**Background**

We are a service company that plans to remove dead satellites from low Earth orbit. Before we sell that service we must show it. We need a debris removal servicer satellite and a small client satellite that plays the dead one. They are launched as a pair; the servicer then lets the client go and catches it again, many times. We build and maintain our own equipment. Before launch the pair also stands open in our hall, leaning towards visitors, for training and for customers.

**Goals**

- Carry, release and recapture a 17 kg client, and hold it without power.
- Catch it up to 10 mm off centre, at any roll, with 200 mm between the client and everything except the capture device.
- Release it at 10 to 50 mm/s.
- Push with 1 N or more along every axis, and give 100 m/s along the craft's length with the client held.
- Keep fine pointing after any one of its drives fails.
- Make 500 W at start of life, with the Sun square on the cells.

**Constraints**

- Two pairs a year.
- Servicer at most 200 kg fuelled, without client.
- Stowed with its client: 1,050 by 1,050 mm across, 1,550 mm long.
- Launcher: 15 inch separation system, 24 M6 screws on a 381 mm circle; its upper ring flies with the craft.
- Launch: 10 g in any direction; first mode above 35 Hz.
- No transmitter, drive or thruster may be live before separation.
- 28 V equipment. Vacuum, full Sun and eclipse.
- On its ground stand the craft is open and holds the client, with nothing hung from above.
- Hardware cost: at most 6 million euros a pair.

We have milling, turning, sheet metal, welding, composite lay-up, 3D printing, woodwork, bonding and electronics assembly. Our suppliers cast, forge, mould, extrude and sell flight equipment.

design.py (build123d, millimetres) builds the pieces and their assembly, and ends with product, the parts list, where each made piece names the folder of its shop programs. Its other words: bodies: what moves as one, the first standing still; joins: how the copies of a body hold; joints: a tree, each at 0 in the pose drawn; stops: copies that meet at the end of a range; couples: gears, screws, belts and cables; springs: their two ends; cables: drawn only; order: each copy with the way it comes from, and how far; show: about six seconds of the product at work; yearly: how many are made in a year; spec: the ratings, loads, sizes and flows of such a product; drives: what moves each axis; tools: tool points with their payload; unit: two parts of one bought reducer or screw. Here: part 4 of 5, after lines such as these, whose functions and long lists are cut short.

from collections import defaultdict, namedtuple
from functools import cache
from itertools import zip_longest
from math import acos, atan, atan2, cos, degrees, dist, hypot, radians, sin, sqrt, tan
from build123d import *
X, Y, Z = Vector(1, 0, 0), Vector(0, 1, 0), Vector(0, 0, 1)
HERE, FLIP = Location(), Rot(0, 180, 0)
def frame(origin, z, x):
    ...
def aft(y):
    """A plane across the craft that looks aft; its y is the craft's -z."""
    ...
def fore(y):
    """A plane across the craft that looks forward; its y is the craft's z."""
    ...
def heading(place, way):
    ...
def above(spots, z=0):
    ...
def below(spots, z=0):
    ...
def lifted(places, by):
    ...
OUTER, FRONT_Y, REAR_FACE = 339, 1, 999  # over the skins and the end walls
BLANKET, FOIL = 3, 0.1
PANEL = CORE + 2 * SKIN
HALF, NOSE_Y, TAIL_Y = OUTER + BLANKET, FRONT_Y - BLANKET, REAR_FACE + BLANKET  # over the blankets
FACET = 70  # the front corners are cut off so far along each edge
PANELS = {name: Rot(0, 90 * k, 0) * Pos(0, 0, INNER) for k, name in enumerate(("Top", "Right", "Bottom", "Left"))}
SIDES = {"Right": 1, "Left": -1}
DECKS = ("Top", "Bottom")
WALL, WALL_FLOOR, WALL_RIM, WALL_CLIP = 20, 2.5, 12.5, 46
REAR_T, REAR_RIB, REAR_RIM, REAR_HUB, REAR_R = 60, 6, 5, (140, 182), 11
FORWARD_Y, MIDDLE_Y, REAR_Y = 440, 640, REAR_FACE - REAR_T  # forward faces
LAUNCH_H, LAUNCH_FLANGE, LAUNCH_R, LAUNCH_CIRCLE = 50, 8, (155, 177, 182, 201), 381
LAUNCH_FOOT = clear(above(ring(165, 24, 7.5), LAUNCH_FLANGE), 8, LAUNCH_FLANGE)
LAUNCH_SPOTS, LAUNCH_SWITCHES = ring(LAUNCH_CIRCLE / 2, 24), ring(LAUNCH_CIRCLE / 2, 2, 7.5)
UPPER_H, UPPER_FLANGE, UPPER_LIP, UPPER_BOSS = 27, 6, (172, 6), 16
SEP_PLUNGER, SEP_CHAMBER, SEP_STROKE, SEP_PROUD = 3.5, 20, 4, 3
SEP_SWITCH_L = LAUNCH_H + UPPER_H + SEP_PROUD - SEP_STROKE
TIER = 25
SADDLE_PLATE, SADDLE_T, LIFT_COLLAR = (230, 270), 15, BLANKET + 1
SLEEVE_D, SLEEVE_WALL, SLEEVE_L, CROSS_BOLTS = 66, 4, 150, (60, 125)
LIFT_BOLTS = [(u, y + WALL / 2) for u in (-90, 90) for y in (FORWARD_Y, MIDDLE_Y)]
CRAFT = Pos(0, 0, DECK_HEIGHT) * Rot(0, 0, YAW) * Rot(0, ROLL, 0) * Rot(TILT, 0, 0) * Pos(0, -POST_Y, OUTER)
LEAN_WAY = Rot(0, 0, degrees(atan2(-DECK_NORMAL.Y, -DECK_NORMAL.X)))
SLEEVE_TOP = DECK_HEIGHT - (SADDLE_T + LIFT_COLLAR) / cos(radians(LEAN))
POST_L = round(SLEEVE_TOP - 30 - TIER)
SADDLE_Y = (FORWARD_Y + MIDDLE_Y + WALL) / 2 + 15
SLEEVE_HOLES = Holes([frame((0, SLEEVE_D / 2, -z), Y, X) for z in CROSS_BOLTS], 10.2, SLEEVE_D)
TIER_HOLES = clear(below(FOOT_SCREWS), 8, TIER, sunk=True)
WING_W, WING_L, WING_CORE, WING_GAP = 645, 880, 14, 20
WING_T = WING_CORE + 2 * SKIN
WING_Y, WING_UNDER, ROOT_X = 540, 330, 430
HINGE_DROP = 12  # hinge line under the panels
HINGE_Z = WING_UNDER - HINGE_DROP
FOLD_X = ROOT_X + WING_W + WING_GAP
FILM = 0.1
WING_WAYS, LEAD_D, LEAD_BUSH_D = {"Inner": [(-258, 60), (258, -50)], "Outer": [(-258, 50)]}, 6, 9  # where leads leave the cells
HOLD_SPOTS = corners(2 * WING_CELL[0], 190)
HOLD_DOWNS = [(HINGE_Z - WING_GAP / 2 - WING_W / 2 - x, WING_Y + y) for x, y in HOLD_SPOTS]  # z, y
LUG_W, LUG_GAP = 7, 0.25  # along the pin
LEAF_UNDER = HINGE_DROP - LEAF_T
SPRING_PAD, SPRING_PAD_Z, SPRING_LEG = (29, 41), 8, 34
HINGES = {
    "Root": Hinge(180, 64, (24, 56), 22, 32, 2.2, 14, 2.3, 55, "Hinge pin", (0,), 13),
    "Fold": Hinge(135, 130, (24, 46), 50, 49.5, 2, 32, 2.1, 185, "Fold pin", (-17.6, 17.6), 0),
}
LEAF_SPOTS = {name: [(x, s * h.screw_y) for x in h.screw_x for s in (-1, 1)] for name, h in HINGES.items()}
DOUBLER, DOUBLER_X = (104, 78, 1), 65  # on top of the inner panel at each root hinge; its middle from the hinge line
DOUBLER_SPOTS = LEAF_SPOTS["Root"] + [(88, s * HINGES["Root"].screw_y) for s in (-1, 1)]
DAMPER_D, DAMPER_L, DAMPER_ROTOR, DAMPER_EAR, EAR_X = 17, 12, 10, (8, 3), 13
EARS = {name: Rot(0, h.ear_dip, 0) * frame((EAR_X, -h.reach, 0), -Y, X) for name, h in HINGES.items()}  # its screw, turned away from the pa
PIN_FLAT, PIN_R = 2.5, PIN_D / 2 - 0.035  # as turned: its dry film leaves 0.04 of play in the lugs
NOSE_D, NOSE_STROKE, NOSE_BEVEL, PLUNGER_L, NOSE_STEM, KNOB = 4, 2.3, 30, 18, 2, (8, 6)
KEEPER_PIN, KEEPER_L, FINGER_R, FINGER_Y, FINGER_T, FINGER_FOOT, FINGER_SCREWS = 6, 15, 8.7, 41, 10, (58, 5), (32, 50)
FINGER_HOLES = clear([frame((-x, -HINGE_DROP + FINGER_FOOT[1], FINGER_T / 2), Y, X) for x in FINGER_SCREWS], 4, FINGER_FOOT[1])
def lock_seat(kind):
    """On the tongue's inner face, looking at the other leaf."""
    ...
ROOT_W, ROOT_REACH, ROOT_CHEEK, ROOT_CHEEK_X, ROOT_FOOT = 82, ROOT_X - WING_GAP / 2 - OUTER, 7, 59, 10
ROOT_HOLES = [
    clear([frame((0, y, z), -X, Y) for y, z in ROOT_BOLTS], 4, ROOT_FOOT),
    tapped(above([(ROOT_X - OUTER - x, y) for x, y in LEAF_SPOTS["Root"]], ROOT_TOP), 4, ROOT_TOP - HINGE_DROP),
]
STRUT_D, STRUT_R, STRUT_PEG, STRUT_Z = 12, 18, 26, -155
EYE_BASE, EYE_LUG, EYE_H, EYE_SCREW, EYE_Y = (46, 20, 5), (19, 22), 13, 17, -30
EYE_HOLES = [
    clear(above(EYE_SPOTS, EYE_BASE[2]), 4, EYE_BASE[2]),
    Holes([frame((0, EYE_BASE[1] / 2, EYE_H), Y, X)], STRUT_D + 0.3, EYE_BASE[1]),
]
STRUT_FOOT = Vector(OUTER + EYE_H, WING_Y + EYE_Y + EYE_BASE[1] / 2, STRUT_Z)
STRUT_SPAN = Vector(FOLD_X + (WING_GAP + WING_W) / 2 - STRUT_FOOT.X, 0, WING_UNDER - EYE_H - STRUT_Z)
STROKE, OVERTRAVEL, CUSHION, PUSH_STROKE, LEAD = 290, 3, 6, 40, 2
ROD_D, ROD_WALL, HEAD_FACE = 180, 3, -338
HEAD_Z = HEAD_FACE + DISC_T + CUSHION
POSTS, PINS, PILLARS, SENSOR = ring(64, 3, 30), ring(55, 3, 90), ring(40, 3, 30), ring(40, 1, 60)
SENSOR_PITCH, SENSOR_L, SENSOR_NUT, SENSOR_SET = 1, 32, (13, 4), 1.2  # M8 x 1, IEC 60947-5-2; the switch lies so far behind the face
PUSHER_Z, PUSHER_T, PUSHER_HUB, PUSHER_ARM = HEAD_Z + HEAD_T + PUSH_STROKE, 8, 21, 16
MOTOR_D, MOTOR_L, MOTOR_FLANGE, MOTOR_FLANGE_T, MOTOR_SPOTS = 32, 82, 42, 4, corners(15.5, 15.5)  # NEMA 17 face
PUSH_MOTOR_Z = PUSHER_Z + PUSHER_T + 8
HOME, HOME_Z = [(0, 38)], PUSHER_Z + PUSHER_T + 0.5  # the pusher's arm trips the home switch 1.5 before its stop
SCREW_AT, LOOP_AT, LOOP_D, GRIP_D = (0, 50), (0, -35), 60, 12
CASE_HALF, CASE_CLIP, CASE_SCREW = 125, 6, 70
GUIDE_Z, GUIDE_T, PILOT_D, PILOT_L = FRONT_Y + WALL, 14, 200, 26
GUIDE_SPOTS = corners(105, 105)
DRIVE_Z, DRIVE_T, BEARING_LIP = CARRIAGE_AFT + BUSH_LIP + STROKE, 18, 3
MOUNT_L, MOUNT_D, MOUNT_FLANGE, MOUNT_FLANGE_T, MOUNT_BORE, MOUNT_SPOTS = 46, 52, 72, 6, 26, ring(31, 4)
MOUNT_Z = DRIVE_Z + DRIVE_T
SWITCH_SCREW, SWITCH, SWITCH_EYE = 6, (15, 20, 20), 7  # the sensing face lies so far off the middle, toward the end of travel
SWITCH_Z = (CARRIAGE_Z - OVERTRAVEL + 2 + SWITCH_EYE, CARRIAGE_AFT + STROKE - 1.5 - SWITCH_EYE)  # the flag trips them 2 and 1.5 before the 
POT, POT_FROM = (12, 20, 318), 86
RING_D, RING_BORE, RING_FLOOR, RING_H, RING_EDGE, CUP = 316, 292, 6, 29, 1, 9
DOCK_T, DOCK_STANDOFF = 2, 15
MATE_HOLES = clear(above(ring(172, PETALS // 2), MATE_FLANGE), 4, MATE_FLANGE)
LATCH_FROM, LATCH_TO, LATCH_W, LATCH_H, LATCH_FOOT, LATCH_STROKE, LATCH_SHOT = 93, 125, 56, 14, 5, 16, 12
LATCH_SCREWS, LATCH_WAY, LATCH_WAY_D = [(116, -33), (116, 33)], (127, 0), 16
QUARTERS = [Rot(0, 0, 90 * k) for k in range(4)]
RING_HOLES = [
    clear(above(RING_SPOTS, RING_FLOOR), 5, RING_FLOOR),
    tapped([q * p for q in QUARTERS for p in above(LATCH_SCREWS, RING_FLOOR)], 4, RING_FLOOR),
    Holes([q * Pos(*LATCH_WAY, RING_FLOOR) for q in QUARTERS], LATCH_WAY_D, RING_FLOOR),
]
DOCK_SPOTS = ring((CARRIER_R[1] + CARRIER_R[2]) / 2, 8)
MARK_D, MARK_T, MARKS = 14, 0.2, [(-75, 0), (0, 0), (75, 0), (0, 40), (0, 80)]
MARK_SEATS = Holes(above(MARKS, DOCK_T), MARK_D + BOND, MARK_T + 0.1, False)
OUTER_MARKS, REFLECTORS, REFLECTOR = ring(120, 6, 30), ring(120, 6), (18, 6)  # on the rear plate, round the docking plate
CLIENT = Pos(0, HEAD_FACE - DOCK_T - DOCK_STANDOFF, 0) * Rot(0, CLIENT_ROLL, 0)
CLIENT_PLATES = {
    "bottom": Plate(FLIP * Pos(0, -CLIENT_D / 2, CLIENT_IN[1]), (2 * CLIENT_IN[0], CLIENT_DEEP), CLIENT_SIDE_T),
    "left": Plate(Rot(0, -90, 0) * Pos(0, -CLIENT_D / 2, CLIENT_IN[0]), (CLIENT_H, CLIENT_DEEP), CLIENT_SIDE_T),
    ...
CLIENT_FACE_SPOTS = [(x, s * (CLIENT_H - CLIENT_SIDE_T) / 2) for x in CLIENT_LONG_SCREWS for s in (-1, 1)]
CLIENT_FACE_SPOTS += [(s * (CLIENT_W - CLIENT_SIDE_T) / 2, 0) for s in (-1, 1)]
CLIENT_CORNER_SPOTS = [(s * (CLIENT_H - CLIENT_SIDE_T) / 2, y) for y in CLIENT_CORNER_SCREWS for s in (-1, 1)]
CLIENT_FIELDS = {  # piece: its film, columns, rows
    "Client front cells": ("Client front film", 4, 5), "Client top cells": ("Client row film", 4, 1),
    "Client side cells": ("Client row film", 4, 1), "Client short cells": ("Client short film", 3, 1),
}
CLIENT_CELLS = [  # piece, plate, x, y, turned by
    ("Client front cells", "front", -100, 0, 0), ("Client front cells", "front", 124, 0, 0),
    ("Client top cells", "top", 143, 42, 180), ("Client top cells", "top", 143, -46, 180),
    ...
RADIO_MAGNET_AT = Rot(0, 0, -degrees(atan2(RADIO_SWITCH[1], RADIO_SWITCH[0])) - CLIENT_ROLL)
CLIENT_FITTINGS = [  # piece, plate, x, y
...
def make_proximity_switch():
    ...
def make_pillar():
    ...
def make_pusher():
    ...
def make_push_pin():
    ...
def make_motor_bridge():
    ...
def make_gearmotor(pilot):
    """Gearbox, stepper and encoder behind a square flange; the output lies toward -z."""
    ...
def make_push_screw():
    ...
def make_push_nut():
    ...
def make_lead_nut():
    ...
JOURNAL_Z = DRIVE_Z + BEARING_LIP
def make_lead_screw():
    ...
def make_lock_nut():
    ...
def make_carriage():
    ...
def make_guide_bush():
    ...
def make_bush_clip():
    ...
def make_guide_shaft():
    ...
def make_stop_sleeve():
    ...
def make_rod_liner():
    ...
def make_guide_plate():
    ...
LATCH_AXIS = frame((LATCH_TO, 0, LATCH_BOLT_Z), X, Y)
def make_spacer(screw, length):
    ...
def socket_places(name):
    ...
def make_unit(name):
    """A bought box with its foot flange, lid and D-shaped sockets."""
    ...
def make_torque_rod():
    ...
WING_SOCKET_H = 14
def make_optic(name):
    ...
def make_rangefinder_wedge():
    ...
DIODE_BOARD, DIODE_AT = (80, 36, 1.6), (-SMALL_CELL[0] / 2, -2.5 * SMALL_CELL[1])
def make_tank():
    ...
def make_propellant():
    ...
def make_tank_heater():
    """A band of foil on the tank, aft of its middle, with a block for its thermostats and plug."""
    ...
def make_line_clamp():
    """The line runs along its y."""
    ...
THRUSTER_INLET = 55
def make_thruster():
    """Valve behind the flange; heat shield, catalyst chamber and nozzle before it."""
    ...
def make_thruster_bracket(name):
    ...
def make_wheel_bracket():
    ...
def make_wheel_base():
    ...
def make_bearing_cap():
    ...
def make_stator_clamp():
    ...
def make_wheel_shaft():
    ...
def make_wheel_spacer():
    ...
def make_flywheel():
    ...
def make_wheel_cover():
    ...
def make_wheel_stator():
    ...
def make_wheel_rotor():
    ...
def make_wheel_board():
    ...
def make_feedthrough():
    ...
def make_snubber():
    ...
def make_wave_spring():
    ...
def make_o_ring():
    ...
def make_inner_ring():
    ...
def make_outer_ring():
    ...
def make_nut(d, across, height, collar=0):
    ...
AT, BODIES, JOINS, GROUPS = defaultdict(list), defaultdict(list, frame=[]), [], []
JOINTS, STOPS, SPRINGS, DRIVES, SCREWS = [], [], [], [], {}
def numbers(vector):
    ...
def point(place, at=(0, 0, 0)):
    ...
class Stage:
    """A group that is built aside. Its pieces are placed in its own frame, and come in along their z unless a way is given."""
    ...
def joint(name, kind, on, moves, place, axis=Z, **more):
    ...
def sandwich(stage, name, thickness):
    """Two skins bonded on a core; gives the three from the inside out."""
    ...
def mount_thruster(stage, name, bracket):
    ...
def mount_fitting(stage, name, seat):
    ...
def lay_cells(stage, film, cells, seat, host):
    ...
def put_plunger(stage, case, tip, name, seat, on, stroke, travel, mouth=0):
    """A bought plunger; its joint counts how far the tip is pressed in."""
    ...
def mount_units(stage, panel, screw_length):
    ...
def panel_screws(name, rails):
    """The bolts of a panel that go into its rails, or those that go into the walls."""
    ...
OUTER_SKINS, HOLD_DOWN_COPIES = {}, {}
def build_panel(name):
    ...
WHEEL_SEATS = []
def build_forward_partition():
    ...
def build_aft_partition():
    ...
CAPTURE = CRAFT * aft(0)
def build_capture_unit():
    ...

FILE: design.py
def build_front_wall():
    stage = Stage("front end", CRAFT * WALLS["Front wall"].place)
    stage.put("Front wall", [HERE])
    for bracket in FRONT_BRACKETS:
        mount_thruster(stage, FRONT, bracket)
    stage.put("Camera", OPTIC_SEATS[:2])
    stage.put("Rangefinder wedge", OPTIC_SEATS[2:])
    stage.screws("Cap", 4, 25, above(OPTIC_SCREWS, WALL))
    stage.fit(build_capture_unit(), Z, 380)
    stage.screws("Sunk", 5, 30, below(GUIDE_SPOTS))
    return stage


def build_separation_ring():
    stage = Stage("latch ring", CRAFT * fore(FRONT_Y))
    host = stage.put("Separation ring", [HERE])
    stage.put("Radio magnet", [RADIO_MAGNET_AT], heading(RADIO_MAGNET_AT, X), glue=host)
    for number, quarter in enumerate(QUARTERS, 1):
        seat, name = quarter * Pos(0, 0, RING_FLOOR), f"latch {number}"
        unit = stage.step([stage.add("Ring latch", seat), stage.add("Latch bolt", seat * LATCH_AXIS, name)])
        stage.screws("Cap", 4, 10, [seat * p for p in above(LATCH_SCREWS, LATCH_FOOT)])
        joint(name, "slide", "frame", name, stage.origin * seat * LATCH_AXIS, range=[0, LATCH_STROKE])  # shot only with the rod drawn in
        STOPS.extend({"joint": name, "at": end, "between": unit} for end in (0, LATCH_STROKE))
        DRIVES.append({"joint": name, "by": unit, "rated": 400, "peak": 600, "speed": 0.8})
    return stage


def dress_top_deck(craft):
    deck = PANELS["Top"] * Pos(0, 0, PANEL)
    for name, x, y in FITTINGS:
        mount_fitting(craft, name, deck * Pos(x, y))
    saddle = deck * Pos(TRACKER_AT)
    host = craft.put("Tracker saddle", [saddle])
    craft.screws("Cap", 4, 50, [saddle * p for p in TRACKER_HOLES[0].places])
    seats = [saddle * p for p in TRACKER_SEATS]
    craft.put("Dowel", [seat * Pos(*TRACKER_DOWEL, TRACKER_FLANGE[2] - DOWEL[1]) for seat in seats], travel=12, press=host)
    craft.put("Star tracker", seats, travel=14)
    craft.screws("Cap", 3, 8, [seat * p for seat in seats for p in above(TRACKER_SCREWS, TRACKER_FLANGE[2])])
    for name, (y, _, spots) in DECK_PLATES.items():
        seat = deck * Pos(0, y)
        stage = Stage(f"{name.lower()} deck array", CRAFT * seat * Pos(0, 0, DECK_STANDOFF))
        plate = stage.put(f"{name} deck plate", [HERE])
        film = lay_cells(stage, f"{name} deck film", f"{name} deck cells", Pos(0, 0, DECK_PLATE_T), plate)
        if name == "Small":
            stage.put("Diode board", [Pos(*DIODE_AT, DECK_PLATE_T + FILM)], glue=film)
        craft.put("Deck spacer", [seat * p for p in above(spots)])
        pads = craft.put("Deck pad", [seat * p for p in above(DECK_PADS[name])], glue=OUTER_SKINS["Top"])
        craft.fit(stage)
        JOINS.extend([*plate, pad, "glue"] for pad in pads)
        craft.screws("Cap", 4, 16, [seat * p for p in above(spots, DECK_STANDOFF + DECK_PLATE_T)])


WING_FRAMES = {"Right": Pos(0, WING_Y, 0), "Left": Pos(0, WING_Y, 0) * QUARTERS[2]}


def dress_side(craft, name):
    wall = PANELS[name] * Pos(0, 0, PANEL)
    eye = wall * Pos(on_side(name, STRUT_Z, WING_Y + EYE_Y))
    craft.put("Strut eye", [eye])
    craft.screws("Cap", 4, 16, [eye * p for p in EYE_HOLES[0].places])
    roots = [WING_FRAMES[name] * Pos(OUTER, s * HINGES["Root"].y, HINGE_Z) for s in (-1, 1)]
    craft.put("Root bracket", roots, SIDES[name] * X)
    craft.screws("Cap", 4, 25, [root * p * FLIP for root in roots for p in lifted(ROOT_HOLES[0].places, -ROOT_FOOT)])


def close_with(craft, name):
    craft.fit(build_panel(name), heading(PANELS[name], Z), 150)
    craft.screws("Cap", 5, 25, [PANELS[name] * p for p in panel_screws(name, False)])


def lay_blanket(craft, name, seat, host, travel):
    """On the decks it is threaded over the leaning nozzles."""
    out = heading(seat, Z)
    for piece, height in ((f"{name} insulation", 0), (f"{name} blanket", BLANKET - FOIL)):
        host = craft.put(piece, [seat * Pos(0, 0, height)], travel=travel, glue=host)
        craft.by_way_of([40 * out, 40 * Y + (travel - 30) * out] if name in DECKS else None)
    return host


def wrap(craft, name):
    lay_blanket(craft, name, PANELS[name] * Pos(0, 0, PANEL), OUTER_SKINS[name], 90)


def build_servicer():
    craft = Stage("servicer", CRAFT)
    craft.fit(build_panel("Bottom"))
    craft.fit(build_forward_partition(), Z, 660)
    craft.fit(build_aft_partition(), Z, 660)
    craft.put("Rear wall", [REAR_WALL], Y, 70)
    craft.fit(build_front_wall(), -Y, 600)
    craft.screws("Cap", 5, 25, [PANELS["Bottom"] * p for p in panel_screws("Bottom", False)])
    close_with(craft, "Top")
    front = lay_blanket(craft, "Front", fore(FRONT_Y), ["Front wall-1"], 400)
    rear = aft(REAR_FACE)
    lay_blanket(craft, "Rear", rear, ["Rear wall-1"], 40)
    for name in DECKS:
        wrap(craft, name)
    # Both sides stay open while these go on, the lines are welded and leak-tested, and the looms are plugged in
    craft.fit(build_separation_ring(), -Y, 350)
    craft.screws("Cap", 5, 20, [fore(FRONT_Y) * p for p in RING_HOLES[0].places])
    finders = [WALLS["Front wall"].place * seat for seat in (OPTIC_SEATS[2] * TOE_SEAT, FAR_SEAT)]
    craft.put("Rangefinder", finders)
    craft.screws("Cap", 3, 40, [finder * p for finder in finders for p in above(RANGE_SCREWS, RANGEFINDER[2])])
    (horn, x, y), *switches = REAR_FITTINGS
    mount_fitting(craft, horn, rear * Pos(x, -y))
    for number, (name, x, y) in enumerate(switches, 1):
        put_plunger(craft, name, "Switch plunger", f"separation switch {number}", rear * Pos(x, -y), "frame", SEP_STROKE, 40, SEP_SWITCH_L)
    craft.put("Launcher ring", [rear], travel=90)
    craft.screws("Cap", 8, 20, [rear * p for p in LAUNCH_FOOT.places])
    craft.put("Upper ring", [rear * Pos(0, 0, LAUNCH_H)])
    craft.screws("Cap", 6, 14, [rear * p for p in above(LAUNCH_SPOTS, LAUNCH_H + UPPER_FLANGE)])
    for name, u, v in NADIR_FITTINGS:
        mount_fitting(craft, name, PANELS["Bottom"] * Pos(u, v, PANEL))
    dress_top_deck(craft)
    # The right side is plugged in through the open left; the left one while it stands beside the body, on service loops that aren't drawn
    for name in SIDES:
        close_with(craft, name)
        craft.screws("Cap", 5, 25, [PANELS[name] * p for p in panel_screws(name, True)])
    for name in SIDES:
        wrap(craft, name)
    facet = frame((HALF - FACET / 3, NOSE_Y + FACET / 3, HALF - FACET / 3), (1, -1, 1), (-1, -2, -1))
    craft.put("Corner cap", [Rot(0, 90 * k, 0) * facet for k in range(4)], travel=110, glue=front)
    for name in SIDES:
        dress_side(craft, name)
    # The tank is filled and pressurised last, through the service valves
    craft.steps.append({"put": [craft.add("Propellant", aft(TANK_Y))], "in_place": "poured"})
    return craft

def build_hinge(name, kind, origin, inboard, outboard):
    hinge, stage = HINGES[kind], Stage(name, origin, inboard)
    leaves = stage.put(f"{kind} leaf", [QUARTERS[2]]) + stage.put(f"{kind} leaf", [HERE], X, body=outboard)
    coil = Stage(f"{name} coil", origin, inboard)
    (spring,) = coil.put(f"{kind} spring", [frame((0, 0, 0), Y, Z)])
    sleeves = [coil.put("Spring sleeve", [frame((0, y, 0), Y, Z)], -Y if y < 0 else Y)[0] for y in hinge.sleeves]
    stage.fit(coil, -Z, 40)
    pin = frame((0, 0, 0), -Y, -Z)
    pins = stage.put(hinge.pin, [pin], Y, 2 * hinge.reach + 16)
    JOINS.extend([*pins, sleeve, "press"] for sleeve in sleeves)
    stage.screws("Set", 3, 4, below([(0, hinge.reach - LUG_W / 2)], -PIN_FLAT - 4))
    damper = EARS[kind] * Pos(-EAR_X, 0, 0)
    stage.step([stage.add("Damper case", damper, outboard), stage.add("Damper rotor", pin * Pos(0, 0, hinge.reach))], -Y, 14)
    stage.screws("Cap", 3, 8, [damper * Pos(EAR_X, 0, DAMPER_EAR[1])], outboard)
    put_plunger(stage, "Lock plunger", "Lock nose", f"{name} lock", lock_seat(kind), outboard, NOSE_STROKE, -12)
    tips = [point(origin, (s * SPRING_LEG, s * hinge.turns * hinge.pitch / 2, SPRING_PAD_Z - hinge.wire / 2)) for s in (-1, 1)]
    SPRINGS.append({"copy": spring, "from": [inboard, tips[0]], "to": [outboard, tips[1]]})
    return stage, leaves


def build_wing_panel(side, name, middle):
    body = f"{side.lower()} {name.lower()} panel"
    stage = Stage(body, CRAFT * WING_FRAMES[side] * Pos(middle, 0, WING_UNDER), body)
    _, core, skin = sandwich(stage, f"{name} wing", WING_CORE)
    stage.put("Wing insert", above(wing_inserts(name == "Outer")), -Z, 20, glue=core)
    stage.put("Wing cable bush", above(WING_WAYS[name]), -Z, 20, glue=core)
    bushes = stage.put("Hold-down bush", above(HOLD_SPOTS), -Z, 20, glue=core)
    lay_cells(stage, f"{name} wing film", "Wing cells" if name == "Outer" else "Inner wing cells", Pos(0, 0, WING_T), skin)
    if name == "Inner":
        stage.put("Hinge doubler", above(DOUBLERS, WING_T), glue=skin)
        stage.screws("Button", 4, 8, [Pos(x - DOUBLER_X, y) * p for p in above(DOUBLERS, WING_T + DOUBLER[2]) for x, y in DOUBLER_SPOTS])
    return stage, bushes


LOCKS = {}
STRUT_AWAY = 540  # drawn out aft, past the wing's edge


def build_wing(product_stage, side):
    place = WING_FRAMES[side]
    wing, reach = Stage(f"{side.lower()} wing", CRAFT * place), (WING_W + WING_GAP) / 2
    inner, inner_bushes = build_wing_panel(side, "Inner", ROOT_X + reach)
    outer, outer_bushes = build_wing_panel(side, "Outer", FOLD_X + reach)
    eye = Pos(0, SIDES[side] * EYE_Y, 0) * FLIP
    outer.put("Strut eye", [eye])
    outer.screws("Cap", 4, 16, [eye * p for p in EYE_HOLES[0].places])
    finger = frame((reach, HINGES["Root"].y + FINGER_Y - FINGER_T / 2, -HINGE_DROP), Y, X)
    outer.put("Keeper finger", [finger], -Z)
    outer.screws("Cap", 4, 16, [finger * p for p in FINGER_HOLES.places])
    wing.fit(inner)
    lines = {"Root": (ROOT_X, "frame", inner.body), "Fold": (FOLD_X, inner.body, outer.body)}
    seats = {kind: [Pos(x, s * HINGES[kind].y, HINGE_Z) for s in (-1, 1)] for kind, (x, *_) in lines.items()}
    leaf_screws = lambda kind, leaf: [seat * leaf * p for seat in seats[kind] for p in below(LEAF_SPOTS[kind], LEAF_UNDER)]
    for kind, (_, inboard, outboard) in lines.items():
        for number, seat in enumerate(seats[kind], 1):
            hinge, leaves = build_hinge(f"{side.lower()} {kind.lower()} hinge {number}", kind, wing.origin * seat, inboard, outboard)
            wing.fit(hinge, -Z)
            LOCKS.setdefault((side, kind), {})[f"{hinge.name} lock"] = NOSE_STROKE
        wing.screws("Cap", 4, 10 if kind == "Root" else 12, leaf_screws(kind, HERE if kind == "Root" else QUARTERS[2]), inner.body)
        STOPS.append({"joint": f"{side.lower()} {kind.lower()}", "at": 0, "between": leaves})
    keeper = seats["Root"][1] * QUARTERS[2] * EARS["Root"]
    wing.put("Keeper sleeve", [keeper], travel=20)
    wing.screws("Cap", 3, 20, [keeper * Pos(0, 0, KEEPER_L)])
    wing.fit(outer)
    wing.screws("Cap", 4, 12, leaf_screws("Fold", HERE), outer.body)
    product_stage.fit(wing, SIDES[side] * X, 120)
    product_stage.screws("Cap", 4, 10, [place * p for p in leaf_screws("Root", QUARTERS[2])], path=[-72 * Z, -900 * Y])
    root, folding, prop = (f"{side.lower()} {word}" for word in ("root", "fold", "strut"))
    span = Vector(SIDES[side] * STRUT_SPAN.X, 0, STRUT_SPAN.Z)
    foot = frame((SIDES[side] * STRUT_FOOT.X, STRUT_FOOT.Y, STRUT_FOOT.Z), span.cross(Y), span)
    product_stage.put("Wing strut", [foot], Y, 30, prop)
    joint(prop, "slide", "frame", prop, CRAFT * foot, Y, range=[0, STRUT_AWAY], loose=True)
    # The springs open a wing in free fall or on a counterweight rig; on the ground its strut carries it, and failing that the locks.
    # To stow it, each lock's knob is pulled and given a quarter turn onto its rest; it is turned back once the hinge has left its stop
    joint(root, "hinge", "frame", inner.body, wing.origin * Pos(ROOT_X, 0, HINGE_Z), Y, range=[0, 90], after={**LOCKS[side, "Fold"], folding: 180, **LOCKS[side, "Root"]})
    joint(folding, "hinge", inner.body, outer.body, wing.origin * Pos(FOLD_X, 0, HINGE_Z), Y, range=[0, 180], after=LOCKS[side, "Fold"])
    STOPS.append({"joint": folding, "at": 180, "between": [inner_bushes[0], outer_bushes[1]]})
    STOPS.append({"joint": root, "at": 90, "between": [outer_bushes[1], HOLD_DOWN_COPIES[side][0 if side == "Right" else 3]]})


def build_client():
    stage = Stage("client craft", CRAFT * CLIENT, "client")
    for name, plate in CLIENT_PLATES.items():  # the front plate closes it, when all else is plugged in
        side = Stage(f"client {name}", stage.origin * plate.place, "client")
        host = side.put(f"Client {name} plate", [HERE])
        mount_units(side, name, 10)
        for piece, _, x, y, turn_by in [field for field in CLIENT_CELLS if field[1] == name]:
            side.put("Client cable bush", [Pos(x, y)], -Z, 10, glue=host)
            lay_cells(side, CLIENT_FIELDS[piece][0], piece, Pos(x, y, plate.t) * Rot(0, 0, turn_by), host)
        for piece, _, x, y in [fitting for fitting in CLIENT_FITTINGS if fitting[1] == name]:
            mount_fitting(side, piece, Pos(x, y, plate.t))
        if name == "rear":
            face = Pos(0, 0, plate.t)
            side.put("Optical mark", above(OUTER_MARKS, plate.t), glue=host)
            side.put("Reflector", above(REFLECTORS, plate.t), glue=host)
            side.put("Client ring", [face])
            side.screws("Cap", 4, 10, [face * p for p in MATE_HOLES.places])
            carrier = side.put("Docking carrier", [face], travel=70)
            side.screws("Cap", 4, 12, below(DOCK_SPOTS))
            target = side.put("Docking plate", [face * Pos(0, 0, DOCK_STANDOFF)], travel=60, glue=carrier)
            side.put("Optical mark", [face * p for p in above(MARKS, DOCK_STANDOFF + DOCK_T - MARK_SEATS.depth)], glue=target)
        stage.fit(side, heading(plate.place, Z))
        if name == "right":
            for wall in (CLIENT_PLATES["left"], plate):
                stage.screws("Button", 3, 12, [wall.place * p for p in above(CLIENT_CORNER_SPOTS, wall.t)])
        if name in ("front", "rear"):
            stage.screws("Button", 3, 10, [plate.place * p for p in above(CLIENT_FACE_SPOTS, plate.t)])
    return stage


def build_stand():
    column = Stage("column", Pos(0, 0, TIER))  # TIG fillets
    column.put("Post", [LEAN_WAY], weld=column.put("Foot plate", [HERE]))
    saddle = Stage("saddle", HERE)
    plate = saddle.put("Saddle plate", [CRAFT * Pos(0, SADDLE_Y, -OUTER - LIFT_COLLAR - SADDLE_T)])
    sleeve = Pos(0, 0, SLEEVE_TOP) * LEAN_WAY
    saddle.put("Saddle sleeve", [sleeve], -Z, weld=plate)
    stage = Stage("stand", HERE)
    tier = stage.put("Lower tier", [HERE])
    stage.fit(column)
    stage.screws("Sunk", 8, 40, TIER_HOLES.places)
    for level, name in enumerate(("Middle tier", "Upper tier"), 1):
        tier = stage.put(name, [Pos(0, 0, level * TIER)], travel=POST_L + 20, glue=tier)
    stage.fit(saddle, Z, SLEEVE_L)
    stage.screws("Cap", 10, 80, [sleeve * p for p in SLEEVE_HOLES.places])
    stage.put("Stand nut", [sleeve * p * FLIP for p in lifted(SLEEVE_HOLES.places, -SLEEVE_D)], travel=16)
    return stage


WHOLE = Stage("whole", CRAFT)
WHOLE.fit(build_stand())
WHOLE.fit(build_servicer())
WHOLE.screws("Cap", 8, 55, below(LIFT_BOLTS, -OUTER - LIFT_COLLAR - SADDLE_T), path=[-57 * Z, 700 * Y])
for wing_side in SIDES:
    build_wing(WHOLE, wing_side)
WHOLE.fit(build_client(), -Y)

joint("extend", "slide", "frame", "rod", CAPTURE * Pos(0, 0, GUIDE_Z), -Z, range=[-STROKE, OVERTRAVEL])
joint("lead screw", "hinge", "frame", "lead screw", CAPTURE * Pos(*SCREW_AT, JOURNAL_Z))
joint("cushion", "slide", "rod", "disc", CAPTURE * Pos(0, 0, HEAD_Z), range=[0, CUSHION])
joint("push-off", "slide", "rod", "pusher", CAPTURE * Pos(0, 0, PUSHER_Z), -Z, range=[0, PUSH_STROKE])
joint("push screw", "hinge", "rod", "push screw", CAPTURE * Pos(0, 0, PUSH_MOTOR_Z))
joint("release", "slide", "disc", "client", CAPTURE * Pos(0, 0, HEAD_FACE), -Z, range=[0, 300], loose=True)
STOPS += [
    {"joint": "extend", "at": OVERTRAVEL, "between": ["Guide bush-1", "Stop sleeve-1"]},
    {"joint": "extend", "at": -STROKE, "between": ["Guide bush-1", "Drive plate-1"]},
    {"joint": "cushion", "at": 0, "between": ["Shoulder screw-1", "Cushion bush-1"]},
    {"joint": "cushion", "at": CUSHION, "between": ["Magnet disc-1", "Head plate-1"]},
    {"joint": "push-off", "at": 0, "between": ["Push nut-1", "Push motor-1"]},
    {"joint": "push-off", "at": PUSH_STROKE, "between": ["Pusher-1", "Head plate-1"]},
]
DRIVES += [  # 0.04 N m steppers that lose 3.7 W, gearboxes at 80%, screws at 30%; full force when creeping, full speed under a light load
    {"joint": "extend", "by": ["Rod motor-1", "Rod motor shaft-1"], "rated": 500, "peak": 600, "speed": 3},
    {"joint": "push-off", "by": ["Push motor-1", "Push screw-1"], "rated": 1700, "peak": 1850, "speed": 1},
]


# ================================================================ harness

Wire = namedtuple("Wire", "d finish")
MAIN, POWER, DATA, THIN = Wire(6, "#c8501e plastic"), Wire(4, "#e08a2c plastic"), Wire(4, "#e8e6de plastic"), Wire(3, "#e8e6de plastic")
COAX, STRAND, WING_LEAD = Wire(3, "#8a5a34 plastic"), Wire(1.2, "#c8501e plastic"), Wire(3, "#34363c plastic")
PIPE = Wire(PIPE_D, "stainless steel")
BEND, PIN_PITCH = 3.5, 8  # bend radius in diameters; leads side by side in one plug


def lead(place, *turns, body="frame"):
    """The first corners of a cable, from its terminal outward."""
    return [(body, (place * Pos(at)).position) for at in [(0, 0, 0), *turns]]


def plug(unit, socket, pin=0):
    box = UNITS[unit]
    wall = PANELS[box.panel] if box.panel in PANELS else CLIENT_PLATES[box.panel].place
    return lead(wall * unit_seat(box) * socket_places(unit)[socket] * Pos(pin * PIN_PITCH, 0), (0, 0, 22))


def header(notch, place):
    board = PANELS["Top"] * inside(*DRIVER_AT) * Pos(header_x(notch, place), HEADER_Y, DRIVER_SEAT + BOARD_T)
    return lead(board, (0, 0, LOOM_RISE), (0, 44, LOOM_RISE))


def stud(seat, length=18):
    return lead(seat * Pos(0, 0, -STUD_L) * FLIP, (0, 0, length))


def deck_fitting(k):
    return stud(PANELS["Top"] * Pos(*FITTINGS[k][1:], PANEL))


def service_fitting(k, length=18):
    return stud(PANELS["Bottom"] * Pos(*SERVICE_FITTINGS[k][1:], PANEL), length)


def nadir_fitting(k):
    return stud(PANELS["Bottom"] * Pos(*NADIR_FITTINGS[k][1:], PANEL))


def wing_socket(side):
    return stud(PANELS[side] * Pos(*panel_fittings(side)[0][1:], PANEL))


def rear_fitting(k):
    return stud(REAR_WALL * Pos(REAR_STUDS[k]) * FLIP, REAR_T - STUD_L + 16)


def deck_cells(name):
    return lead(PANELS["Top"] * Pos(*CELL_WAYS[name], PANEL + DECK_STANDOFF + DECK_PLATE_T + FILM), (0, 0, -46))


def tracker(k):
    start = PANELS["Top"] * Pos((Pos(*TRACKER_AT, PANEL) * TRACKER_SEATS[k] * Pos(0, 19, 7)).position)
    return lead(start, (0, 43, 0), (0, 43, -60))


def optic(k):
    return lead(WALLS["Front wall"].place * (*OPTIC_SEATS, FAR_SEAT)[k], (0, 0, -36))


def rangefinder():
    seat, back = WALLS["Front wall"].place * OPTIC_SEATS[2], (TOE_SEAT * Pos(0, 0, -6)).position
    return lead(seat * TOE_SEAT) + lead(seat, back, (back.X, 0, -36))[1:]


def torque_rod(k):
    panel, *seat = TORQUE_RODS[k]
    return lead(PANELS[panel] * inside(*seat) * Pos(0, -TORQUE_ROD / 2, TORQUE_ROD_D / 2 + UNIT_FLANGE), (0, -14, 0))


THRUSTERS = [WALLS["Front wall"].place * b * THRUSTER_SEAT[FRONT] for b in FRONT_BRACKETS]
THRUSTERS += [PANELS[deck] * b * THRUSTER_SEAT[REAR] for deck in DECKS for b in REAR_BRACKETS]


def thruster_valve(k, side=1):
    return lead(THRUSTERS[k] * Pos(0, side * 12, 28), (0, side * 16, 0))


def thruster_inlet(k):
    inlet = THRUSTERS[k] * Pos(0, 0, THRUSTER_INLET)
    return lead(inlet, (0, 0, (abs(inlet.position.X) - LINE_X) * sqrt(3) if k < len(FRONT_BRACKETS) else 30))


def valve_port(k):
    return lead(PANELS[MODULE.panel] * unit_seat(MODULE) * PORTS[k] * Pos(0, 0, PORT_L), (0, 0, 24))


def tank_outlet():
    return lead(aft(TANK_Y + TANK_D / 2 + PORT_L), (0, 0, 25))


def tank_heater(k):
    return lead(HEATER_SIDES[k] * HEATER_SEAT * Pos(0, 0, HEATER_BLOCK[2]), (0, 0, 20))


def tank_gas_port():
    port = TANK_Y - TANK_D / 2 - PORT_L
    back = MIDDLE_Y - LINE_H - port
    return lead(fore(port), (0, 0, GAS_REACH), (0, -(GAS_REACH + back) / tan(radians(GAS_SLOPE)), -back))


def hold_down(side, k):
    return lead(PANELS[side] * Pos(*on_side(side, *HOLD_DOWNS[k]), PANEL), (0, 0, -34))


def wheel(k, side=1):
    """Power leaves the plug to one side, the RS-422 pairs to the other."""
    return lead(CRAFT.inverse() * WHEEL_SEATS[k] * Pos(FEEDTHROUGH[0], side * 2.5, -14), (0, 0, -18), (0, side * 87.5, -18))


def latch(k):
    return lead(fore(FRONT_Y) * QUARTERS[k] * Pos(LATCH_WAY[0] - 5, 0, RING_FLOOR), (0, 0, -6), (10, 0, -20), (10, 0, -40))


def end_switch(k):
    return lead(aft(0) * Pos(SWITCH[0] / 2 - CASE_HALF, (2 * k - 1) * SWITCH[1] / 2, SWITCH_Z[k]), (0, (2 * k - 1) * 14, 0))


def potentiometer():
    return lead(aft(0) * Pos(CASE_HALF - POT[0] / 2, 0, POT_FROM), (0, 0, -14))


def rod_motor():
    return lead(aft(0) * Pos(SCREW_AT[0] + MOTOR_D / 2 - 3, SCREW_AT[1], MOUNT_Z + MOUNT_L + MOTOR_L - 6), (18, 0, 0))


def head_loop():
    return lead(aft(0) * Pos(*LOOP_AT, DRIVE_Z), (0, 0, DRIVE_T + 16))


def root_lead(side):
    """From the inner panel's cells, twisting along the root hinge's line, to its socket on the side wall."""
    x, y = Vector(WING_WAYS["Inner"][0]).X + ROOT_X + (WING_W + WING_GAP) / 2, WING_WAYS["Inner"][0][1]
    on_panel = [(x, y, WING_UNDER + WING_T + FILM), (x, y, HINGE_Z), (ROOT_X, y, HINGE_Z)]
    on_body = [(ROOT_X, 0, HINGE_Z), (OUTER + 30, 0, HINGE_Z), (OUTER + 30, 0, WING_WAY_Z), (OUTER + WING_SOCKET_H, 0, WING_WAY_Z)]
    return cable(WING_LEAD, [(f"{side.lower()} inner panel", at) for at in on_panel] + [("frame", at) for at in on_body], CRAFT * WING_FRAMES[side])


def client_cells(k):
    _, name, x, y, _ = CLIENT_CELLS[k]
    return lead(CLIENT_PLATES[name].place * Pos(x, y, CLIENT_PLATES[name].t + FILM), (0, 0, -20))


def client_fitting(k):
    _, name, x, y = CLIENT_FITTINGS[k]
    return stud(CLIENT_PLATES[name].place * Pos(x, y, CLIENT_PLATES[name].t))


def cable(wire, corners, place=CRAFT):
    """Rounds each corner off with an arc, given by its start, middle and end."""
    corners = [(body, (place * Pos(at)).position) for body, at in corners]
    ways = [(b - a).normalized() for (_, a), (_, b) in zip(corners, corners[1:])]
    through = [(*corners[0], ways[0])]
    for (body, at), before, after in zip(corners[1:], ways, ways[1:]):
        half, r = radians(before.get_angle(after)) / 2, BEND * wire.d
        if half > 0.01:
            middle = at + (after - before).normalized() * (r / cos(half) - r)
            through += [(body, at - before * r * tan(half), before), (body, middle, (before + after).normalized()), (body, at + after * r * tan(half), after)]
    through.append((*corners[-1], ways[-1]))
    return {"d": wire.d, "finish": wire.finish, "through": [[body, numbers(at), numbers(way)] for body, at, way in through]}


def laid(start, end, way):
    """A way runs along one axis at a time: "y400" goes to that y, and a bare "y" to the y of the far end."""
    at, goal, corners = list(start[-1][1]), list(end[-1][1]), list(start)
    for move in way.split():
        axis = "xyz".index(move[0])
        at[axis] = float(move[1:]) if move[1:] else goal[axis]
        corners.append(("frame", Vector(at)))
    return corners[:-1] + end[::-1]


def head_lead():
    """A coiled cord from the drive plate to the push-off motor; it closes up inside the rod."""
    def coil(body, start, turns, r=20, pitch=14):
        spots = [Pos(*LOOP_AT, start - k * pitch / 6) * Rot(0, 0, 90 + 60 * k) * Pos(r, 0) for k in range(6 * turns + 1)]
        return [(body, spot, Vector(0, 1, -pitch / (6.3 * r)).normalized()) for spot in spots]

    straight = lambda body, z, at=LOOP_AT: [(body, Pos(*at, z), -Z)]
    spots = straight("frame", DRIVE_Z) + coil("frame", DRIVE_Z - 34, 4) + straight("frame", DRIVE_Z - 128)
    spots += straight("rod", DRIVE_Z - 138 - STROKE) + coil("rod", DRIVE_Z - 172 - STROKE, 5) + straight("rod", PUSH_MOTOR_Z + MOTOR_L, (-8, -6))
    return {"d": 4, "finish": POWER.finish, "through": [[body, point(CAPTURE * at), numbers(heading(CAPTURE * at, way))] for body, at, way in spots]}


def contact_lead():
    r, corner, encoder = hypot(*SENSOR[0]), PUSHER_Z + 6, PUSH_MOTOR_Z + MOTOR_L - 6
    turns = [(r, 0, corner), (64, 0, corner), (64, 0, encoder), (MOTOR_D / 2 - 3, 0, encoder)]
    return cable(THIN, [("disc", (r, 0, HEAD_FACE + SENSOR_SET + SENSOR_L))] + [("rod", at) for at in turns], CAPTURE * Rot(0, 0, 60))


def home_lead():
    (x, y), encoder = HOME[0], PUSH_MOTOR_Z + MOTOR_L - 6
    return cable(THIN, [("rod", at) for at in [(x, y, HOME_Z + SENSOR_L), (x, y, encoder), (x, MOTOR_D / 2 - 3, encoder)]], CAPTURE)


def fold_lead(side):
    (x0, y0), (x1, y1), reach = WING_WAYS["Inner"][1], WING_WAYS["Outer"][0], (WING_W + WING_GAP) / 2
    halves = [[(f"{side.lower()} {name} panel", at) for at in [(x, y, WING_UNDER + WING_T + FILM), (x, y, HINGE_Z), (FOLD_X, y, HINGE_Z)]]
              for name, x, y in (("inner", FOLD_X - reach + x0, y0), ("outer", FOLD_X + reach + x1, y1))]
    return cable(WING_LEAD, halves[0] + halves[1][::-1], CRAFT * WING_FRAMES[side])


def diode_lead(x):
    """From the cells to their blocking diodes, and back to the lead that leaves under the cells."""
    start = PANELS["Top"] * Pos(0, DECK_PLATES["Small"][0], PANEL + DECK_STANDOFF + DECK_PLATE_T + FILM) * Pos(DIODE_AT) * Pos(x, 5, DIODE_BOARD[2] + 1.4)
    return cable(STRAND, lead(start, (0, 14, 0), (0, 24, -2)))


WHEEL_PLUG_R, MOTOR_PLUG_R = 56, 46


def wheel_leads(seat):
    top, hole = BOARD_SEAT + BOARD_T, WHEEL_BASE_HOLES[-1].places[0].position.Z
    supply = [(FEEDTHROUGH[0], 0, WHEEL_FLOOR), (FEEDTHROUGH[0], 0, top + 11), (WHEEL_PLUG_R, 0, top + 11), (WHEEL_PLUG_R, 0, top)]
    motor = [(MOTOR_PLUG_R, 0, top), (MOTOR_PLUG_R, 0, top + 11), (37, 0, top + 11), (29, 0, hole), (16, 0, hole), (12.5, 0, STATOR_Z)]
    return [cable(STRAND, [("frame", at) for at in turns], seat * Rot(0, 0, way)) for turns, way in ((supply, 0), (motor, 120))]


def thruster_lines(side, front_top, rear_top, front_bottom, rear_bottom):
    """The four lines of the right (0) or left (1) half; those to the top deck climb the aft partition."""
    s, last_bend = 1 - 2 * side, "y160 z y"
    return [
        (PIPE, valve_port(side), thruster_inlet(front_top), f"y{RISER_Y} z{CROSS_Z[0]} x z{LINE_Z} {last_bend}"),
        (PIPE, valve_port(2 + side), thruster_inlet(rear_top), f"y{RISER_Y} z{CROSS_Z[1]} x z y"),
        (PIPE, valve_port(4 + side), thruster_inlet(front_bottom), f"x {last_bend}"),
        (PIPE, valve_port(6 + side), thruster_inlet(rear_bottom), f"x{s * SHORT_LINE_X} y z x"),
    ]


LOOMS = [
    (PIPE, tank_outlet(), valve_port(8), "z-100 y z"),
    (PIPE, service_fitting(2, 24), valve_port(9), "z x"),
    (PIPE, service_fitting(3, LINE_H + PANEL - STUD_L), tank_gas_port(), f"y{MIDDLE_Y - LINE_H} z"),
    *thruster_lines(0, 3, 5, 0, 6),
    *thruster_lines(1, 2, 4, 1, 7),
    (POWER, header(1, 0), head_loop(), "y432 x y472 z y"),
    (POWER, header(0, 4), rod_motor(), "y432 z x48 y x"),
    (THIN, header(0, 3), potentiometer(), "y432 z40 x160 y344 x y z"),
    (THIN, header(1, 3), end_switch(0), "y416 x-80 z144 y128 x-144 z80 x y z"),
    (THIN, header(1, 2), end_switch(1), "y424 x-80 z136 y352 x-144 z72 x z y"),
    (THIN, header(0, 2), latch(0), "y432 z48 x160 z x y"),
    (THIN, header(1, 1), latch(1), "z x y"),
    (THIN, header(1, 5), latch(2), "x-80 y432 z x y"),
    (THIN, header(0, 5), latch(3), "y432 z-40 x48 z x y"),
    (POWER, plug("Power controller", 5, -1), header(0, 0), "y432 z256 x z y"),
    (DATA, plug("Onboard computer", 6, -1), header(1, 4), "z-136 x-64 y432 z144 y x z"),
    (MAIN, plug("Battery", 1), plug("Power controller", 8, -1), "y472 x176 z-72 x z y"),
    (THIN, plug("Battery", 0), plug("Power controller", 9, -1), "y480 z-16 x z y"),
    (POWER, plug("Power controller", 6, -1), plug("Onboard computer", 3, 1), "y432 x56 z x y"),
    (POWER, plug("Power controller", 0, -1), plug("Guidance computer", 2, 1), "y424 z-176 x z y"),
    (POWER, plug("Power controller", 11, 1), plug("Valve driver", 2, -1), "y432 x144 z x y"),
    (POWER, plug("Power controller", 7, 1), plug("S-band radio", 0, 1), "y464 x216 z8 x-200 z y704 x y"),
    (THIN, plug("Power controller", 7), plug("S-band radio", 0), "x240 y488 z0 x-216 z y x"),
    (THIN, plug("Power controller", 2), tank_heater(0), "x312 y400 x216 z-40 y680 x y z"),
    (THIN, plug("Power controller", 8), tank_heater(1), "x232 z-48 y496 z x-200 y x"),
    (THIN, plug("Power controller", 2, -1), plug("Valve module", 0, 1), "x312 z-48 x280 y704 z-248 x z y"),
    (POWER, plug("Power controller", 3, 1), plug("X-band radio", 1), "y384 x224 z-32 y704 z x y"),
    (POWER, plug("Power controller", 3, -1), plug("Gyro unit", 0), "y432 z-32 x248 z x y"),
    (POWER, plug("Power controller", 5, 1), plug("Navigation receiver", 1, 1), "y424 z192 x y z"),
    (POWER, plug("Power controller", 10, -1), wheel(0), "y472 x176 z312 x y z"),
    (POWER, plug("Power controller", 4, -1), wheel(1), "y x248 z128 x z"),
    (POWER, plug("Power controller", 0, 1), wheel(2), "y432 z-40 y472 z-96 x z y"),
    (POWER, plug("Power controller", 7, -1), wheel(3), "y424 x192 z-8 y472 x z y"),
    (WING_LEAD, wing_socket("Right"), plug("Power controller", 4, 1), "z176 x256 z x y"),
    (WING_LEAD, wing_socket("Left"), plug("Power controller", 9, 1), "z176 y464 x200 z y x"),
    (THIN, deck_cells("Large"), plug("Power controller", 11, -1), "z288 x-48 y424 z184 x136 z x y"),
    (THIN, deck_cells("Small"), plug("Power controller", 10, 1), "z288 y416 z184 x136 z x y"),
    (POWER, plug("Power controller", 1, -1), service_fitting(0), "y408 z-8 x256 y480 x-200 y680 x z y"),
    (POWER, plug("Power controller", 1, 1), service_fitting(1), "y392 z-8 x216 z-48 y664 z-104 x z y"),
    (THIN, plug("Power controller", 8, 1), rear_fitting(1), "x224 z-48 y672 x z y"),
    (THIN, plug("Power controller", 2, 1), rear_fitting(2), "z-32 x248 y472 z0 x-216 y x z"),
    (DATA, plug("Onboard computer", 3, -1), plug("Power controller", 6, 1), "y424 z-144 x136 z x y"),
    (DATA, plug("Onboard computer", 2, 1), plug("Guidance computer", 0, -1), "y384 z-264 x z y"),
    (DATA, plug("Onboard computer", 5, -1), plug("Valve driver", 7, 1), "y432 x-176 z x y"),
    (DATA, plug("Onboard computer", 4, -1), plug("S-band radio", 0, -1), "y416 z x-200 y704 x y"),
    (DATA, plug("Onboard computer", 7, 1), plug("X-band radio", 2), "x16 z-304 x y704 z y"),
    (DATA, plug("Guidance computer", 5, 1), plug("Gyro unit", 1), "y416 x200 z y x"),
    (DATA, plug("Guidance computer", 4, -1), plug("Navigation receiver", 1, -1), "y408 x144 z136 x z192 y z"),
    (THIN, plug("Guidance computer", 3, 1), tracker(0), "y392 x48 y432 z-144 x-56 z256 y x z"),
    (THIN, plug("Guidance computer", 4, 1), tracker(1), "z-136 y32 x184 z x y"),
    (DATA, plug("Guidance computer", 3, -1), optic(0), "x16 z-136 y x-144 z x"),
    (DATA, plug("Guidance computer", 0, 1), optic(1), "y392 z-240 y112 x z y"),
    (DATA, plug("Guidance computer", 5, -1), rangefinder(), "y400 z24 y z x"),
    (DATA, plug("Guidance computer", 5), optic(3), "y376 z x112 y x"),
    (DATA, plug("Guidance computer", 1, -1), wheel(0, -1), "y392 x56 y472 z-176 x-304 z y x"),
    (DATA, plug("Guidance computer", 1), wheel(1, -1), "y392 x144 z x56 y x"),
    (DATA, plug("Guidance computer", 1, 1), wheel(2, -1), "y384 z-256 x312 z-288 y z x"),
    (DATA, plug("Guidance computer", 2), wheel(3, -1), "y416 z-248 x40 z y x"),
    (THIN, plug("Onboard computer", 6, 1), deck_fitting(3), "z-248 y336 x136 z16 y32 x z y"),
    (THIN, plug("Onboard computer", 5, 1), deck_fitting(4), "y432 z-296 x-184 z272 y360 x y z"),
    (THIN, plug("Onboard computer", 7, -1), deck_fitting(5), "z-248 y344 x312 y366 z280 y x z"),
    (THIN, plug("Onboard computer", 1, -1), nadir_fitting(1), "y376 x-112 z-272 x24 y472 z x y"),

    (THIN, plug("Onboard computer", 1, 1), nadir_fitting(2), "x-96 y432 x-56 z-272 y464 z x y"),
    (THIN, plug("Onboard computer", 4, 1), torque_rod(0), "y424 x-192 z-48 y680 z x y"),
    (THIN, plug("Onboard computer", 0, -1), torque_rod(1), "y424 x-208 z-56 y480 x z y"),
    (THIN, plug("Onboard computer", 0, 1), torque_rod(2), "y384 x-128 z-264 x y z"),
    (COAX, plug("S-band radio", 2, 1), deck_fitting(0), "x-224 y624 x-176 z y648 x y"),
    (COAX, plug("S-band radio", 2, -1), deck_fitting(1), "x-224 y x-184 z x"),
    (COAX, plug("S-band radio", 2), nadir_fitting(0), "y704 z-240 x y z"),
    (COAX, plug("S-band radio", 1, 1), deck_fitting(6), "x-272 y680 x-312 z y x"),
    (COAX, plug("S-band radio", 1, -1), deck_fitting(7), "x-272 y672 z272 x-32 y368 x z y"),
    (COAX, plug("Navigation receiver", 0, -1), deck_fitting(2), "z272 y432 z x-216 y x"),
    (COAX, plug("X-band radio", 0), rear_fitting(0), "z72 y920 x z y"),
    (THIN, plug("Valve driver", 6, -1), thruster_valve(0), "x-56 z312 x16 y32 x192 z x y"),
    (THIN, plug("Valve driver", 8, 1), thruster_valve(1), "z72 x z-216 y136 z y"),
    (THIN, plug("Valve driver", 3, 1), thruster_valve(2), "y400 z280 x z312 y z"),
    (THIN, plug("Valve driver", 1, -1), thruster_valve(3), "y400 x280 z y360 x312 y x"),
    (THIN, plug("Valve driver", 3, -1), thruster_valve(4, 1), "y424 z280 x-288 z312 y744 z x y"),
    (THIN, plug("Valve driver", 1, 1), thruster_valve(5, -1), "y408 x32 z y664 x y"),
    (THIN, plug("Valve driver", 6, 1), thruster_valve(6, 1), "y408 x16 y672 x248 z y x"),
    (THIN, plug("Valve driver", 8, -1), thruster_valve(7, -1), "z56 x-208 y672 z x y"),
    (THIN, plug("Valve driver", 7, -1), plug("Valve module", 0, -1), "z256 x-72 y432 z-200 x y688 z y"),
    (THIN, plug("Valve driver", 5, 1), hold_down("Right", 0), "z256 y416 z288 x48 y680 z256 x z y"),
    (THIN, plug("Valve driver", 0, -1), hold_down("Right", 1), "x40 z272 y704 x z y"),
    (THIN, plug("Valve driver", 0, 1), hold_down("Right", 2), "y392 x288 z y x"),
    (THIN, plug("Valve driver", 5, -1), hold_down("Right", 3), "x-24 y352 x y376 z64 y z"),
    (THIN, plug("Valve driver", 9, -1), hold_down("Left", 0), "y384 z48 x-208 y664 z x y"),
    (THIN, plug("Valve driver", 4, 1), hold_down("Left", 1), "y392 z48 y664 z x y"),
    (THIN, plug("Valve driver", 4, -1), hold_down("Left", 2), "y384 z280 x y z"),
    (THIN, plug("Valve driver", 9, 1), hold_down("Left", 3), "x z y"),
]
CLIENT_LOOMS = [
    (POWER, plug("Client battery", 0), plug("Client avionics", 1, -1), "y-12 z-164 x z y"),
    (THIN, client_cells(0), plug("Client avionics", 11, 1), "z y-12 x y"),
    (THIN, client_cells(1), plug("Client avionics", 12, -1), "z-108 x y z"),
    (THIN, client_cells(2), plug("Client avionics", 12, 1), "y-12 x z y"),
    (THIN, client_cells(3), plug("Client avionics", 13, -1), "x108 y-12 z x y"),
    (THIN, client_cells(4), plug("Client avionics", 5, -1), "z y-20 x y"),
    (THIN, client_cells(5), plug("Client avionics", 10, -1), "y-76 z-180 y-20 x z y"),
    (THIN, client_cells(6), plug("Client avionics", 9, -1), "y-36 z x y"),
    (THIN, client_cells(7), plug("Client avionics", 9, 1), "y-28 z y x"),
    (THIN, client_cells(8), plug("Client avionics", 14, 1), "y-20 z x y"),
    (THIN, plug("Client avionics", 11, -1), client_fitting(0), "y-20 x-92 y-212 z x y"),
    (COAX, plug("Client avionics", 10, 1), client_fitting(1), "z-124 y-12 z x y"),
    (COAX, plug("Client avionics", 6, -1), client_fitting(2), "y-20 z-140 x-100 y x-180 z x"),
    (COAX, plug("Client avionics", 5, 1), client_fitting(3), "y-12 z-196 x z y"),
    (COAX, plug("Client avionics", 0, -1), client_fitting(4), "y-28 x12 z-172 x y z"),
    (COAX, plug("Client avionics", 14, -1), client_fitting(5), "y-12 x236 z148 y x z"),
    (COAX, plug("Client avionics", 4, 1), client_fitting(6), "z-156 y-28 z y x"),
    (THIN, plug("Client avionics", 8, 1), client_fitting(7), "y-12 z x y"),
    (THIN, plug("Client avionics", 4, -1), client_fitting(8), "z-220 x z y"),
    (THIN, plug("Client avionics", 13, 1), client_fitting(9), "y-20 z y x"),
    (THIN, plug("Client avionics", 0, 1), client_fitting(10), "y-12 x76 z-156 x y z"),
    (THIN, plug("Client avionics", 7, -1), client_fitting(11), "y-20 z x y"),
    (POWER, plug("Client avionics", 2), client_fitting(12), "z-160 x y z"),
    (POWER, plug("Client avionics", 3), client_fitting(13), "z-100 x y z"),
    (THIN, plug("Client avionics", 14), client_fitting(14), "y z"),
]

# Supply rails
#   Array, 40 to 60 V, 12 A: four wing fields and two deck fields, through blocking diodes to the power controller.
#   Bus, 28 V, 20 A: power controller and battery; each outlet is fused, and switched unless it is on the essential bus.
#   Ground supply, 28 V, 10 A: through the umbilical socket, for charging and checks.
#   Essential bus, 28 V, 4 A: S-band receiver (by a cable of its own), onboard computer, and the heaters of tank, valve module and lines.
#     No command switches it off, and its limiters reset by themselves.
#   Armed bus, 28 V, up to the controller's 20 A: both transmitters, the wheels' switched outlets and the drive bus; dead until the arming plug is in
#     and both separation switches have closed. These carry only the coil current of its two relays, which sit in series in the power controller.
#   Drive bus, 28 V, 8 A, from the armed bus: valve driver and capture driver. The stop command cuts this and the wheels' outlets only, so the link stays up for the order to go on.
#   5 V, 1 A each: made in the computers for their sensors, and on each driver board for its logic.
#   Client bus, 28 V, 2 A: its own cells and battery, through its avionics box; dead until its arming plug is in and its cells have first seen the Sun.
#     Its radio stays dead until the radio switch has first left the magnet on the front ring; a relay in the avionics box then latches.
#     That relay is reset through the umbilical socket once the client is seated for launch.
#     On the ground it is charged and checked through its umbilical socket.
# Drives and sensors
#   Rod motor, 2 x 1.2 A in 1.3 ohm, chopped from 28 V, and encoder: capture driver bridges 1 and 2, cable to rod_motor().
#   Push-off motor, likewise, its encoder, the contact and the home switch: bridges 3 and 4, head_loop(), head_lead(), contact_lead(), home_lead().
#   Ring latches, 4 x 0.3 A, with their switches and potentiometers: bridge 5 and four ADC inputs, cables to latch(). No drive has a brake: the screws lock.
#   End switches and potentiometer: capture driver inputs, cables to end_switch() and potentiometer().
#   Wheel motors, 3 A, and Hall sensors: the board in each wheel, wheel_leads(), which measures the phase currents both ways;
#     28 V from the power controller by wheel(k), RS-422 from the guidance computer by wheel(k, -1).
#   Thruster valves and preheaters, latch valves, hold-downs: valve driver, one cable each.
#   Heaters, 2 x 20 W on the tank, 10 W in the valve module and 12 W on the lines, each behind a thermostat and a cut-out: power controller,
#     which reads their thermistors; cables to tank_heater() and to the valve module, which feeds the lines' tape.
#   Trackers, cameras, rangefinders, gyro, receiver: guidance computer. Sun sensors, torque rods: onboard computer.
CABLES = [cable(wire, laid(*way)) for wire, *way in LOOMS]
CABLES += [cable(wire, [("client", at) for _, at in laid(*way)], CRAFT * CLIENT) for wire, *way in CLIENT_LOOMS]
CABLES += [head_lead(), contact_lead(), home_lead(), *map(root_lead, SIDES), *map(fold_lead, SIDES), *map(diode_lead, (-9, 9))]
CABLES += [one for seat in WHEEL_SEATS for one in wheel_leads(seat)]


if __name__ == "__main__":
    assembly = Compound(children=[
        AT["Foot plate"][0] * make_foot_plate(),  # Foot plate-1
        AT["Post"][0] * make_post(),  # Post-1
        AT["Saddle plate"][0] * make_saddle_plate(),  # Saddle plate-1
        AT["Saddle sleeve"][0] * make_saddle_sleeve(),  # Saddle sleeve-1
        AT["Lower tier"][0] * make_tier("Lower tier"),  # Lower tier-1
        AT["Middle tier"][0] * make_tier("Middle tier"),  # Middle tier-1
        AT["Upper tier"][0] * make_tier("Upper tier"),  # Upper tier-1
        *[at * make_nut(10, 16, 8.4, 3) for at in AT["Stand nut"]],  # Stand nut
        *[at * make_skin("Bottom") for at in AT["Bottom skin"]],  # Bottom skin
        AT["Bottom core"][0] * make_core("Bottom"),  # Bottom core-1
        *[at * make_insert("Bolt insert") for at in AT["Bolt insert"]],  # Bolt insert
        *[at * make_insert("Lift insert") for at in AT["Lift insert"]],  # Lift insert
        *[at * make_insert("Thread insert") for at in AT["Thread insert"]],  # Thread insert
        *[at * make_corner_rail() for at in AT["Corner rail"]],  # Corner rail
        *[at * make_thruster_bracket(FRONT) for at in AT["Thruster bracket"]],  # Thruster bracket
        *[at * make_thruster_bracket(REAR) for at in AT["Rear thruster bracket"]],  # Rear thruster bracket
        *[at * make_jet_plate() for at in AT["Jet plate"]],  # Jet plate
        *[at * make_thruster() for at in AT["Thruster"]],  # Thruster
        AT["Onboard computer"][0] * make_unit("Onboard computer"),  # Onboard computer-1
        AT["Guidance computer"][0] * make_unit("Guidance computer"),  # Guidance computer-1
        AT["Valve module"][0] * make_unit("Valve module"),  # Valve module-1
        *[at * make_spacer(4, MODULE.raised) for at in AT["Insulating spacer"]],  # Insulating spacer
        *[at * make_torque_rod() for at in AT["Torque rod"]],  # Torque rod
        AT["Forward partition"][0] * make_wall("Forward partition"),  # Forward partition-1
        *[at * make_wheel_bracket() for at in AT["Wheel bracket"]],  # Wheel bracket
        *[at * make_wheel_base() for at in AT["Wheel base"]],  # Wheel base
        *[at * make_feedthrough() for at in AT["Feedthrough"]],  # Feedthrough
        *[at * make_inner_ring() for at in AT["Wheel bearing inner ring"]],  # Wheel bearing inner ring
        *[at * make_outer_ring() for at in AT["Wheel bearing outer ring"]],  # Wheel bearing outer ring
        *[at * make_wheel_stator() for at in AT["Wheel stator"]],  # Wheel stator
        *[at * make_wheel_shaft() for at in AT["Wheel shaft"]],  # Wheel shaft
        *[at * make_wheel_rotor() for at in AT["Wheel rotor"]],  # Wheel rotor
        *[at * make_stator_clamp() for at in AT["Stator clamp"]],  # Stator clamp
        *[at * make_wave_spring() for at in AT["Wave spring"]],  # Wave spring
        *[at * make_snubber() for at in AT["Snubber"]],  # Snubber
        *[at * make_bearing_cap() for at in AT["Bearing cap"]],  # Bearing cap
        *[at * make_wheel_board() for at in AT["Wheel driver board"]],  # Wheel driver board
        *[at * make_flywheel() for at in AT["Flywheel"]],  # Flywheel
        *[at * make_lock_nut() for at in AT["Flywheel nut"]],  # Flywheel nut
        *[at * make_wheel_spacer() for at in AT["Wheel spacer"]],  # Wheel spacer
        *[at * make_o_ring() for at in AT["Cover O-ring"]],  # Cover O-ring
        *[at * make_wheel_cover() for at in AT["Wheel cover"]],  # Wheel cover
        AT["Aft partition"][0] * make_wall("Aft partition"),  # Aft partition-1
        AT["Propellant tank"][0] * make_tank(),  # Propellant tank-1
        AT["Propellant"][0] * make_propellant(),  # Propellant-1
        *[at * make_tank_heater() for at in AT["Tank heater"]],  # Tank heater
        *[at * make_line_clamp() for at in AT["Line clamp"]],  # Line clamp
        AT["Rear wall"][0] * make_rear_wall(),  # Rear wall-1
        AT["Front wall"][0] * make_wall("Front wall"),  # Front wall-1
        *[at * make_optic("Camera") for at in AT["Camera"]],  # Camera
        *[at * make_optic("Rangefinder") for at in AT["Rangefinder"]],  # Rangefinder
        AT["Rangefinder wedge"][0] * make_rangefinder_wedge(),  # Rangefinder wedge-1
        AT["Guide plate"][0] * make_guide_plate(),  # Guide plate-1
        AT["Rod liner"][0] * make_rod_liner(),  # Rod liner-1
        *[at * make_guide_shaft() for at in AT["Guide shaft"]],  # Guide shaft
        *[at * make_stop_sleeve() for at in AT["Stop sleeve"]],  # Stop sleeve
        AT["Carriage"][0] * make_carriage(),  # Carriage-1
        *[at * make_guide_bush() for at in AT["Guide bush"]],  # Guide bush
        *[at * make_bush_clip() for at in AT["Bush clip"]],  # Bush clip
        AT["Lead screw"][0] * make_lead_screw(),  # Lead screw-1
        AT["Lead nut"][0] * make_lead_nut(),  # Lead nut-1
        AT["Capture rod"][0] * make_capture_rod(),  # Capture rod-1
        AT["Magnet disc"][0] * make_magnet_disc(),  # Magnet disc-1
        AT["Contact pad"][0] * make_contact_pad(),  # Contact pad-1
        *[at * make_magnet() for at in AT["Magnet"]],  # Magnet
        AT["Contact switch"][0] * make_proximity_switch(),  # Contact switch-1
        AT["Home switch"][0] * make_proximity_switch(),  # Home switch-1
        *[at * make_nut(8, *SENSOR_NUT) for at in AT["Switch nut"]],  # Switch nut
        AT["Head plate"][0] * make_head_plate(),  # Head plate-1
        *[at * make_cushion_bush() for at in AT["Cushion bush"]],  # Cushion bush
        *[at * make_pillar() for at in AT["Pillar"]],  # Pillar
        AT["Push motor"][0] * make_gearmotor(pilot=False),  # Push motor-1
        AT["Push screw"][0] * make_push_screw(),  # Push screw-1
        AT["Push nut"][0] * make_push_nut(),  # Push nut-1
        AT["Motor bridge"][0] * make_motor_bridge(),  # Motor bridge-1
        AT["Pusher"][0] * make_pusher(),  # Pusher-1
        *[at * make_push_pin() for at in AT["Push pin"]],  # Push pin
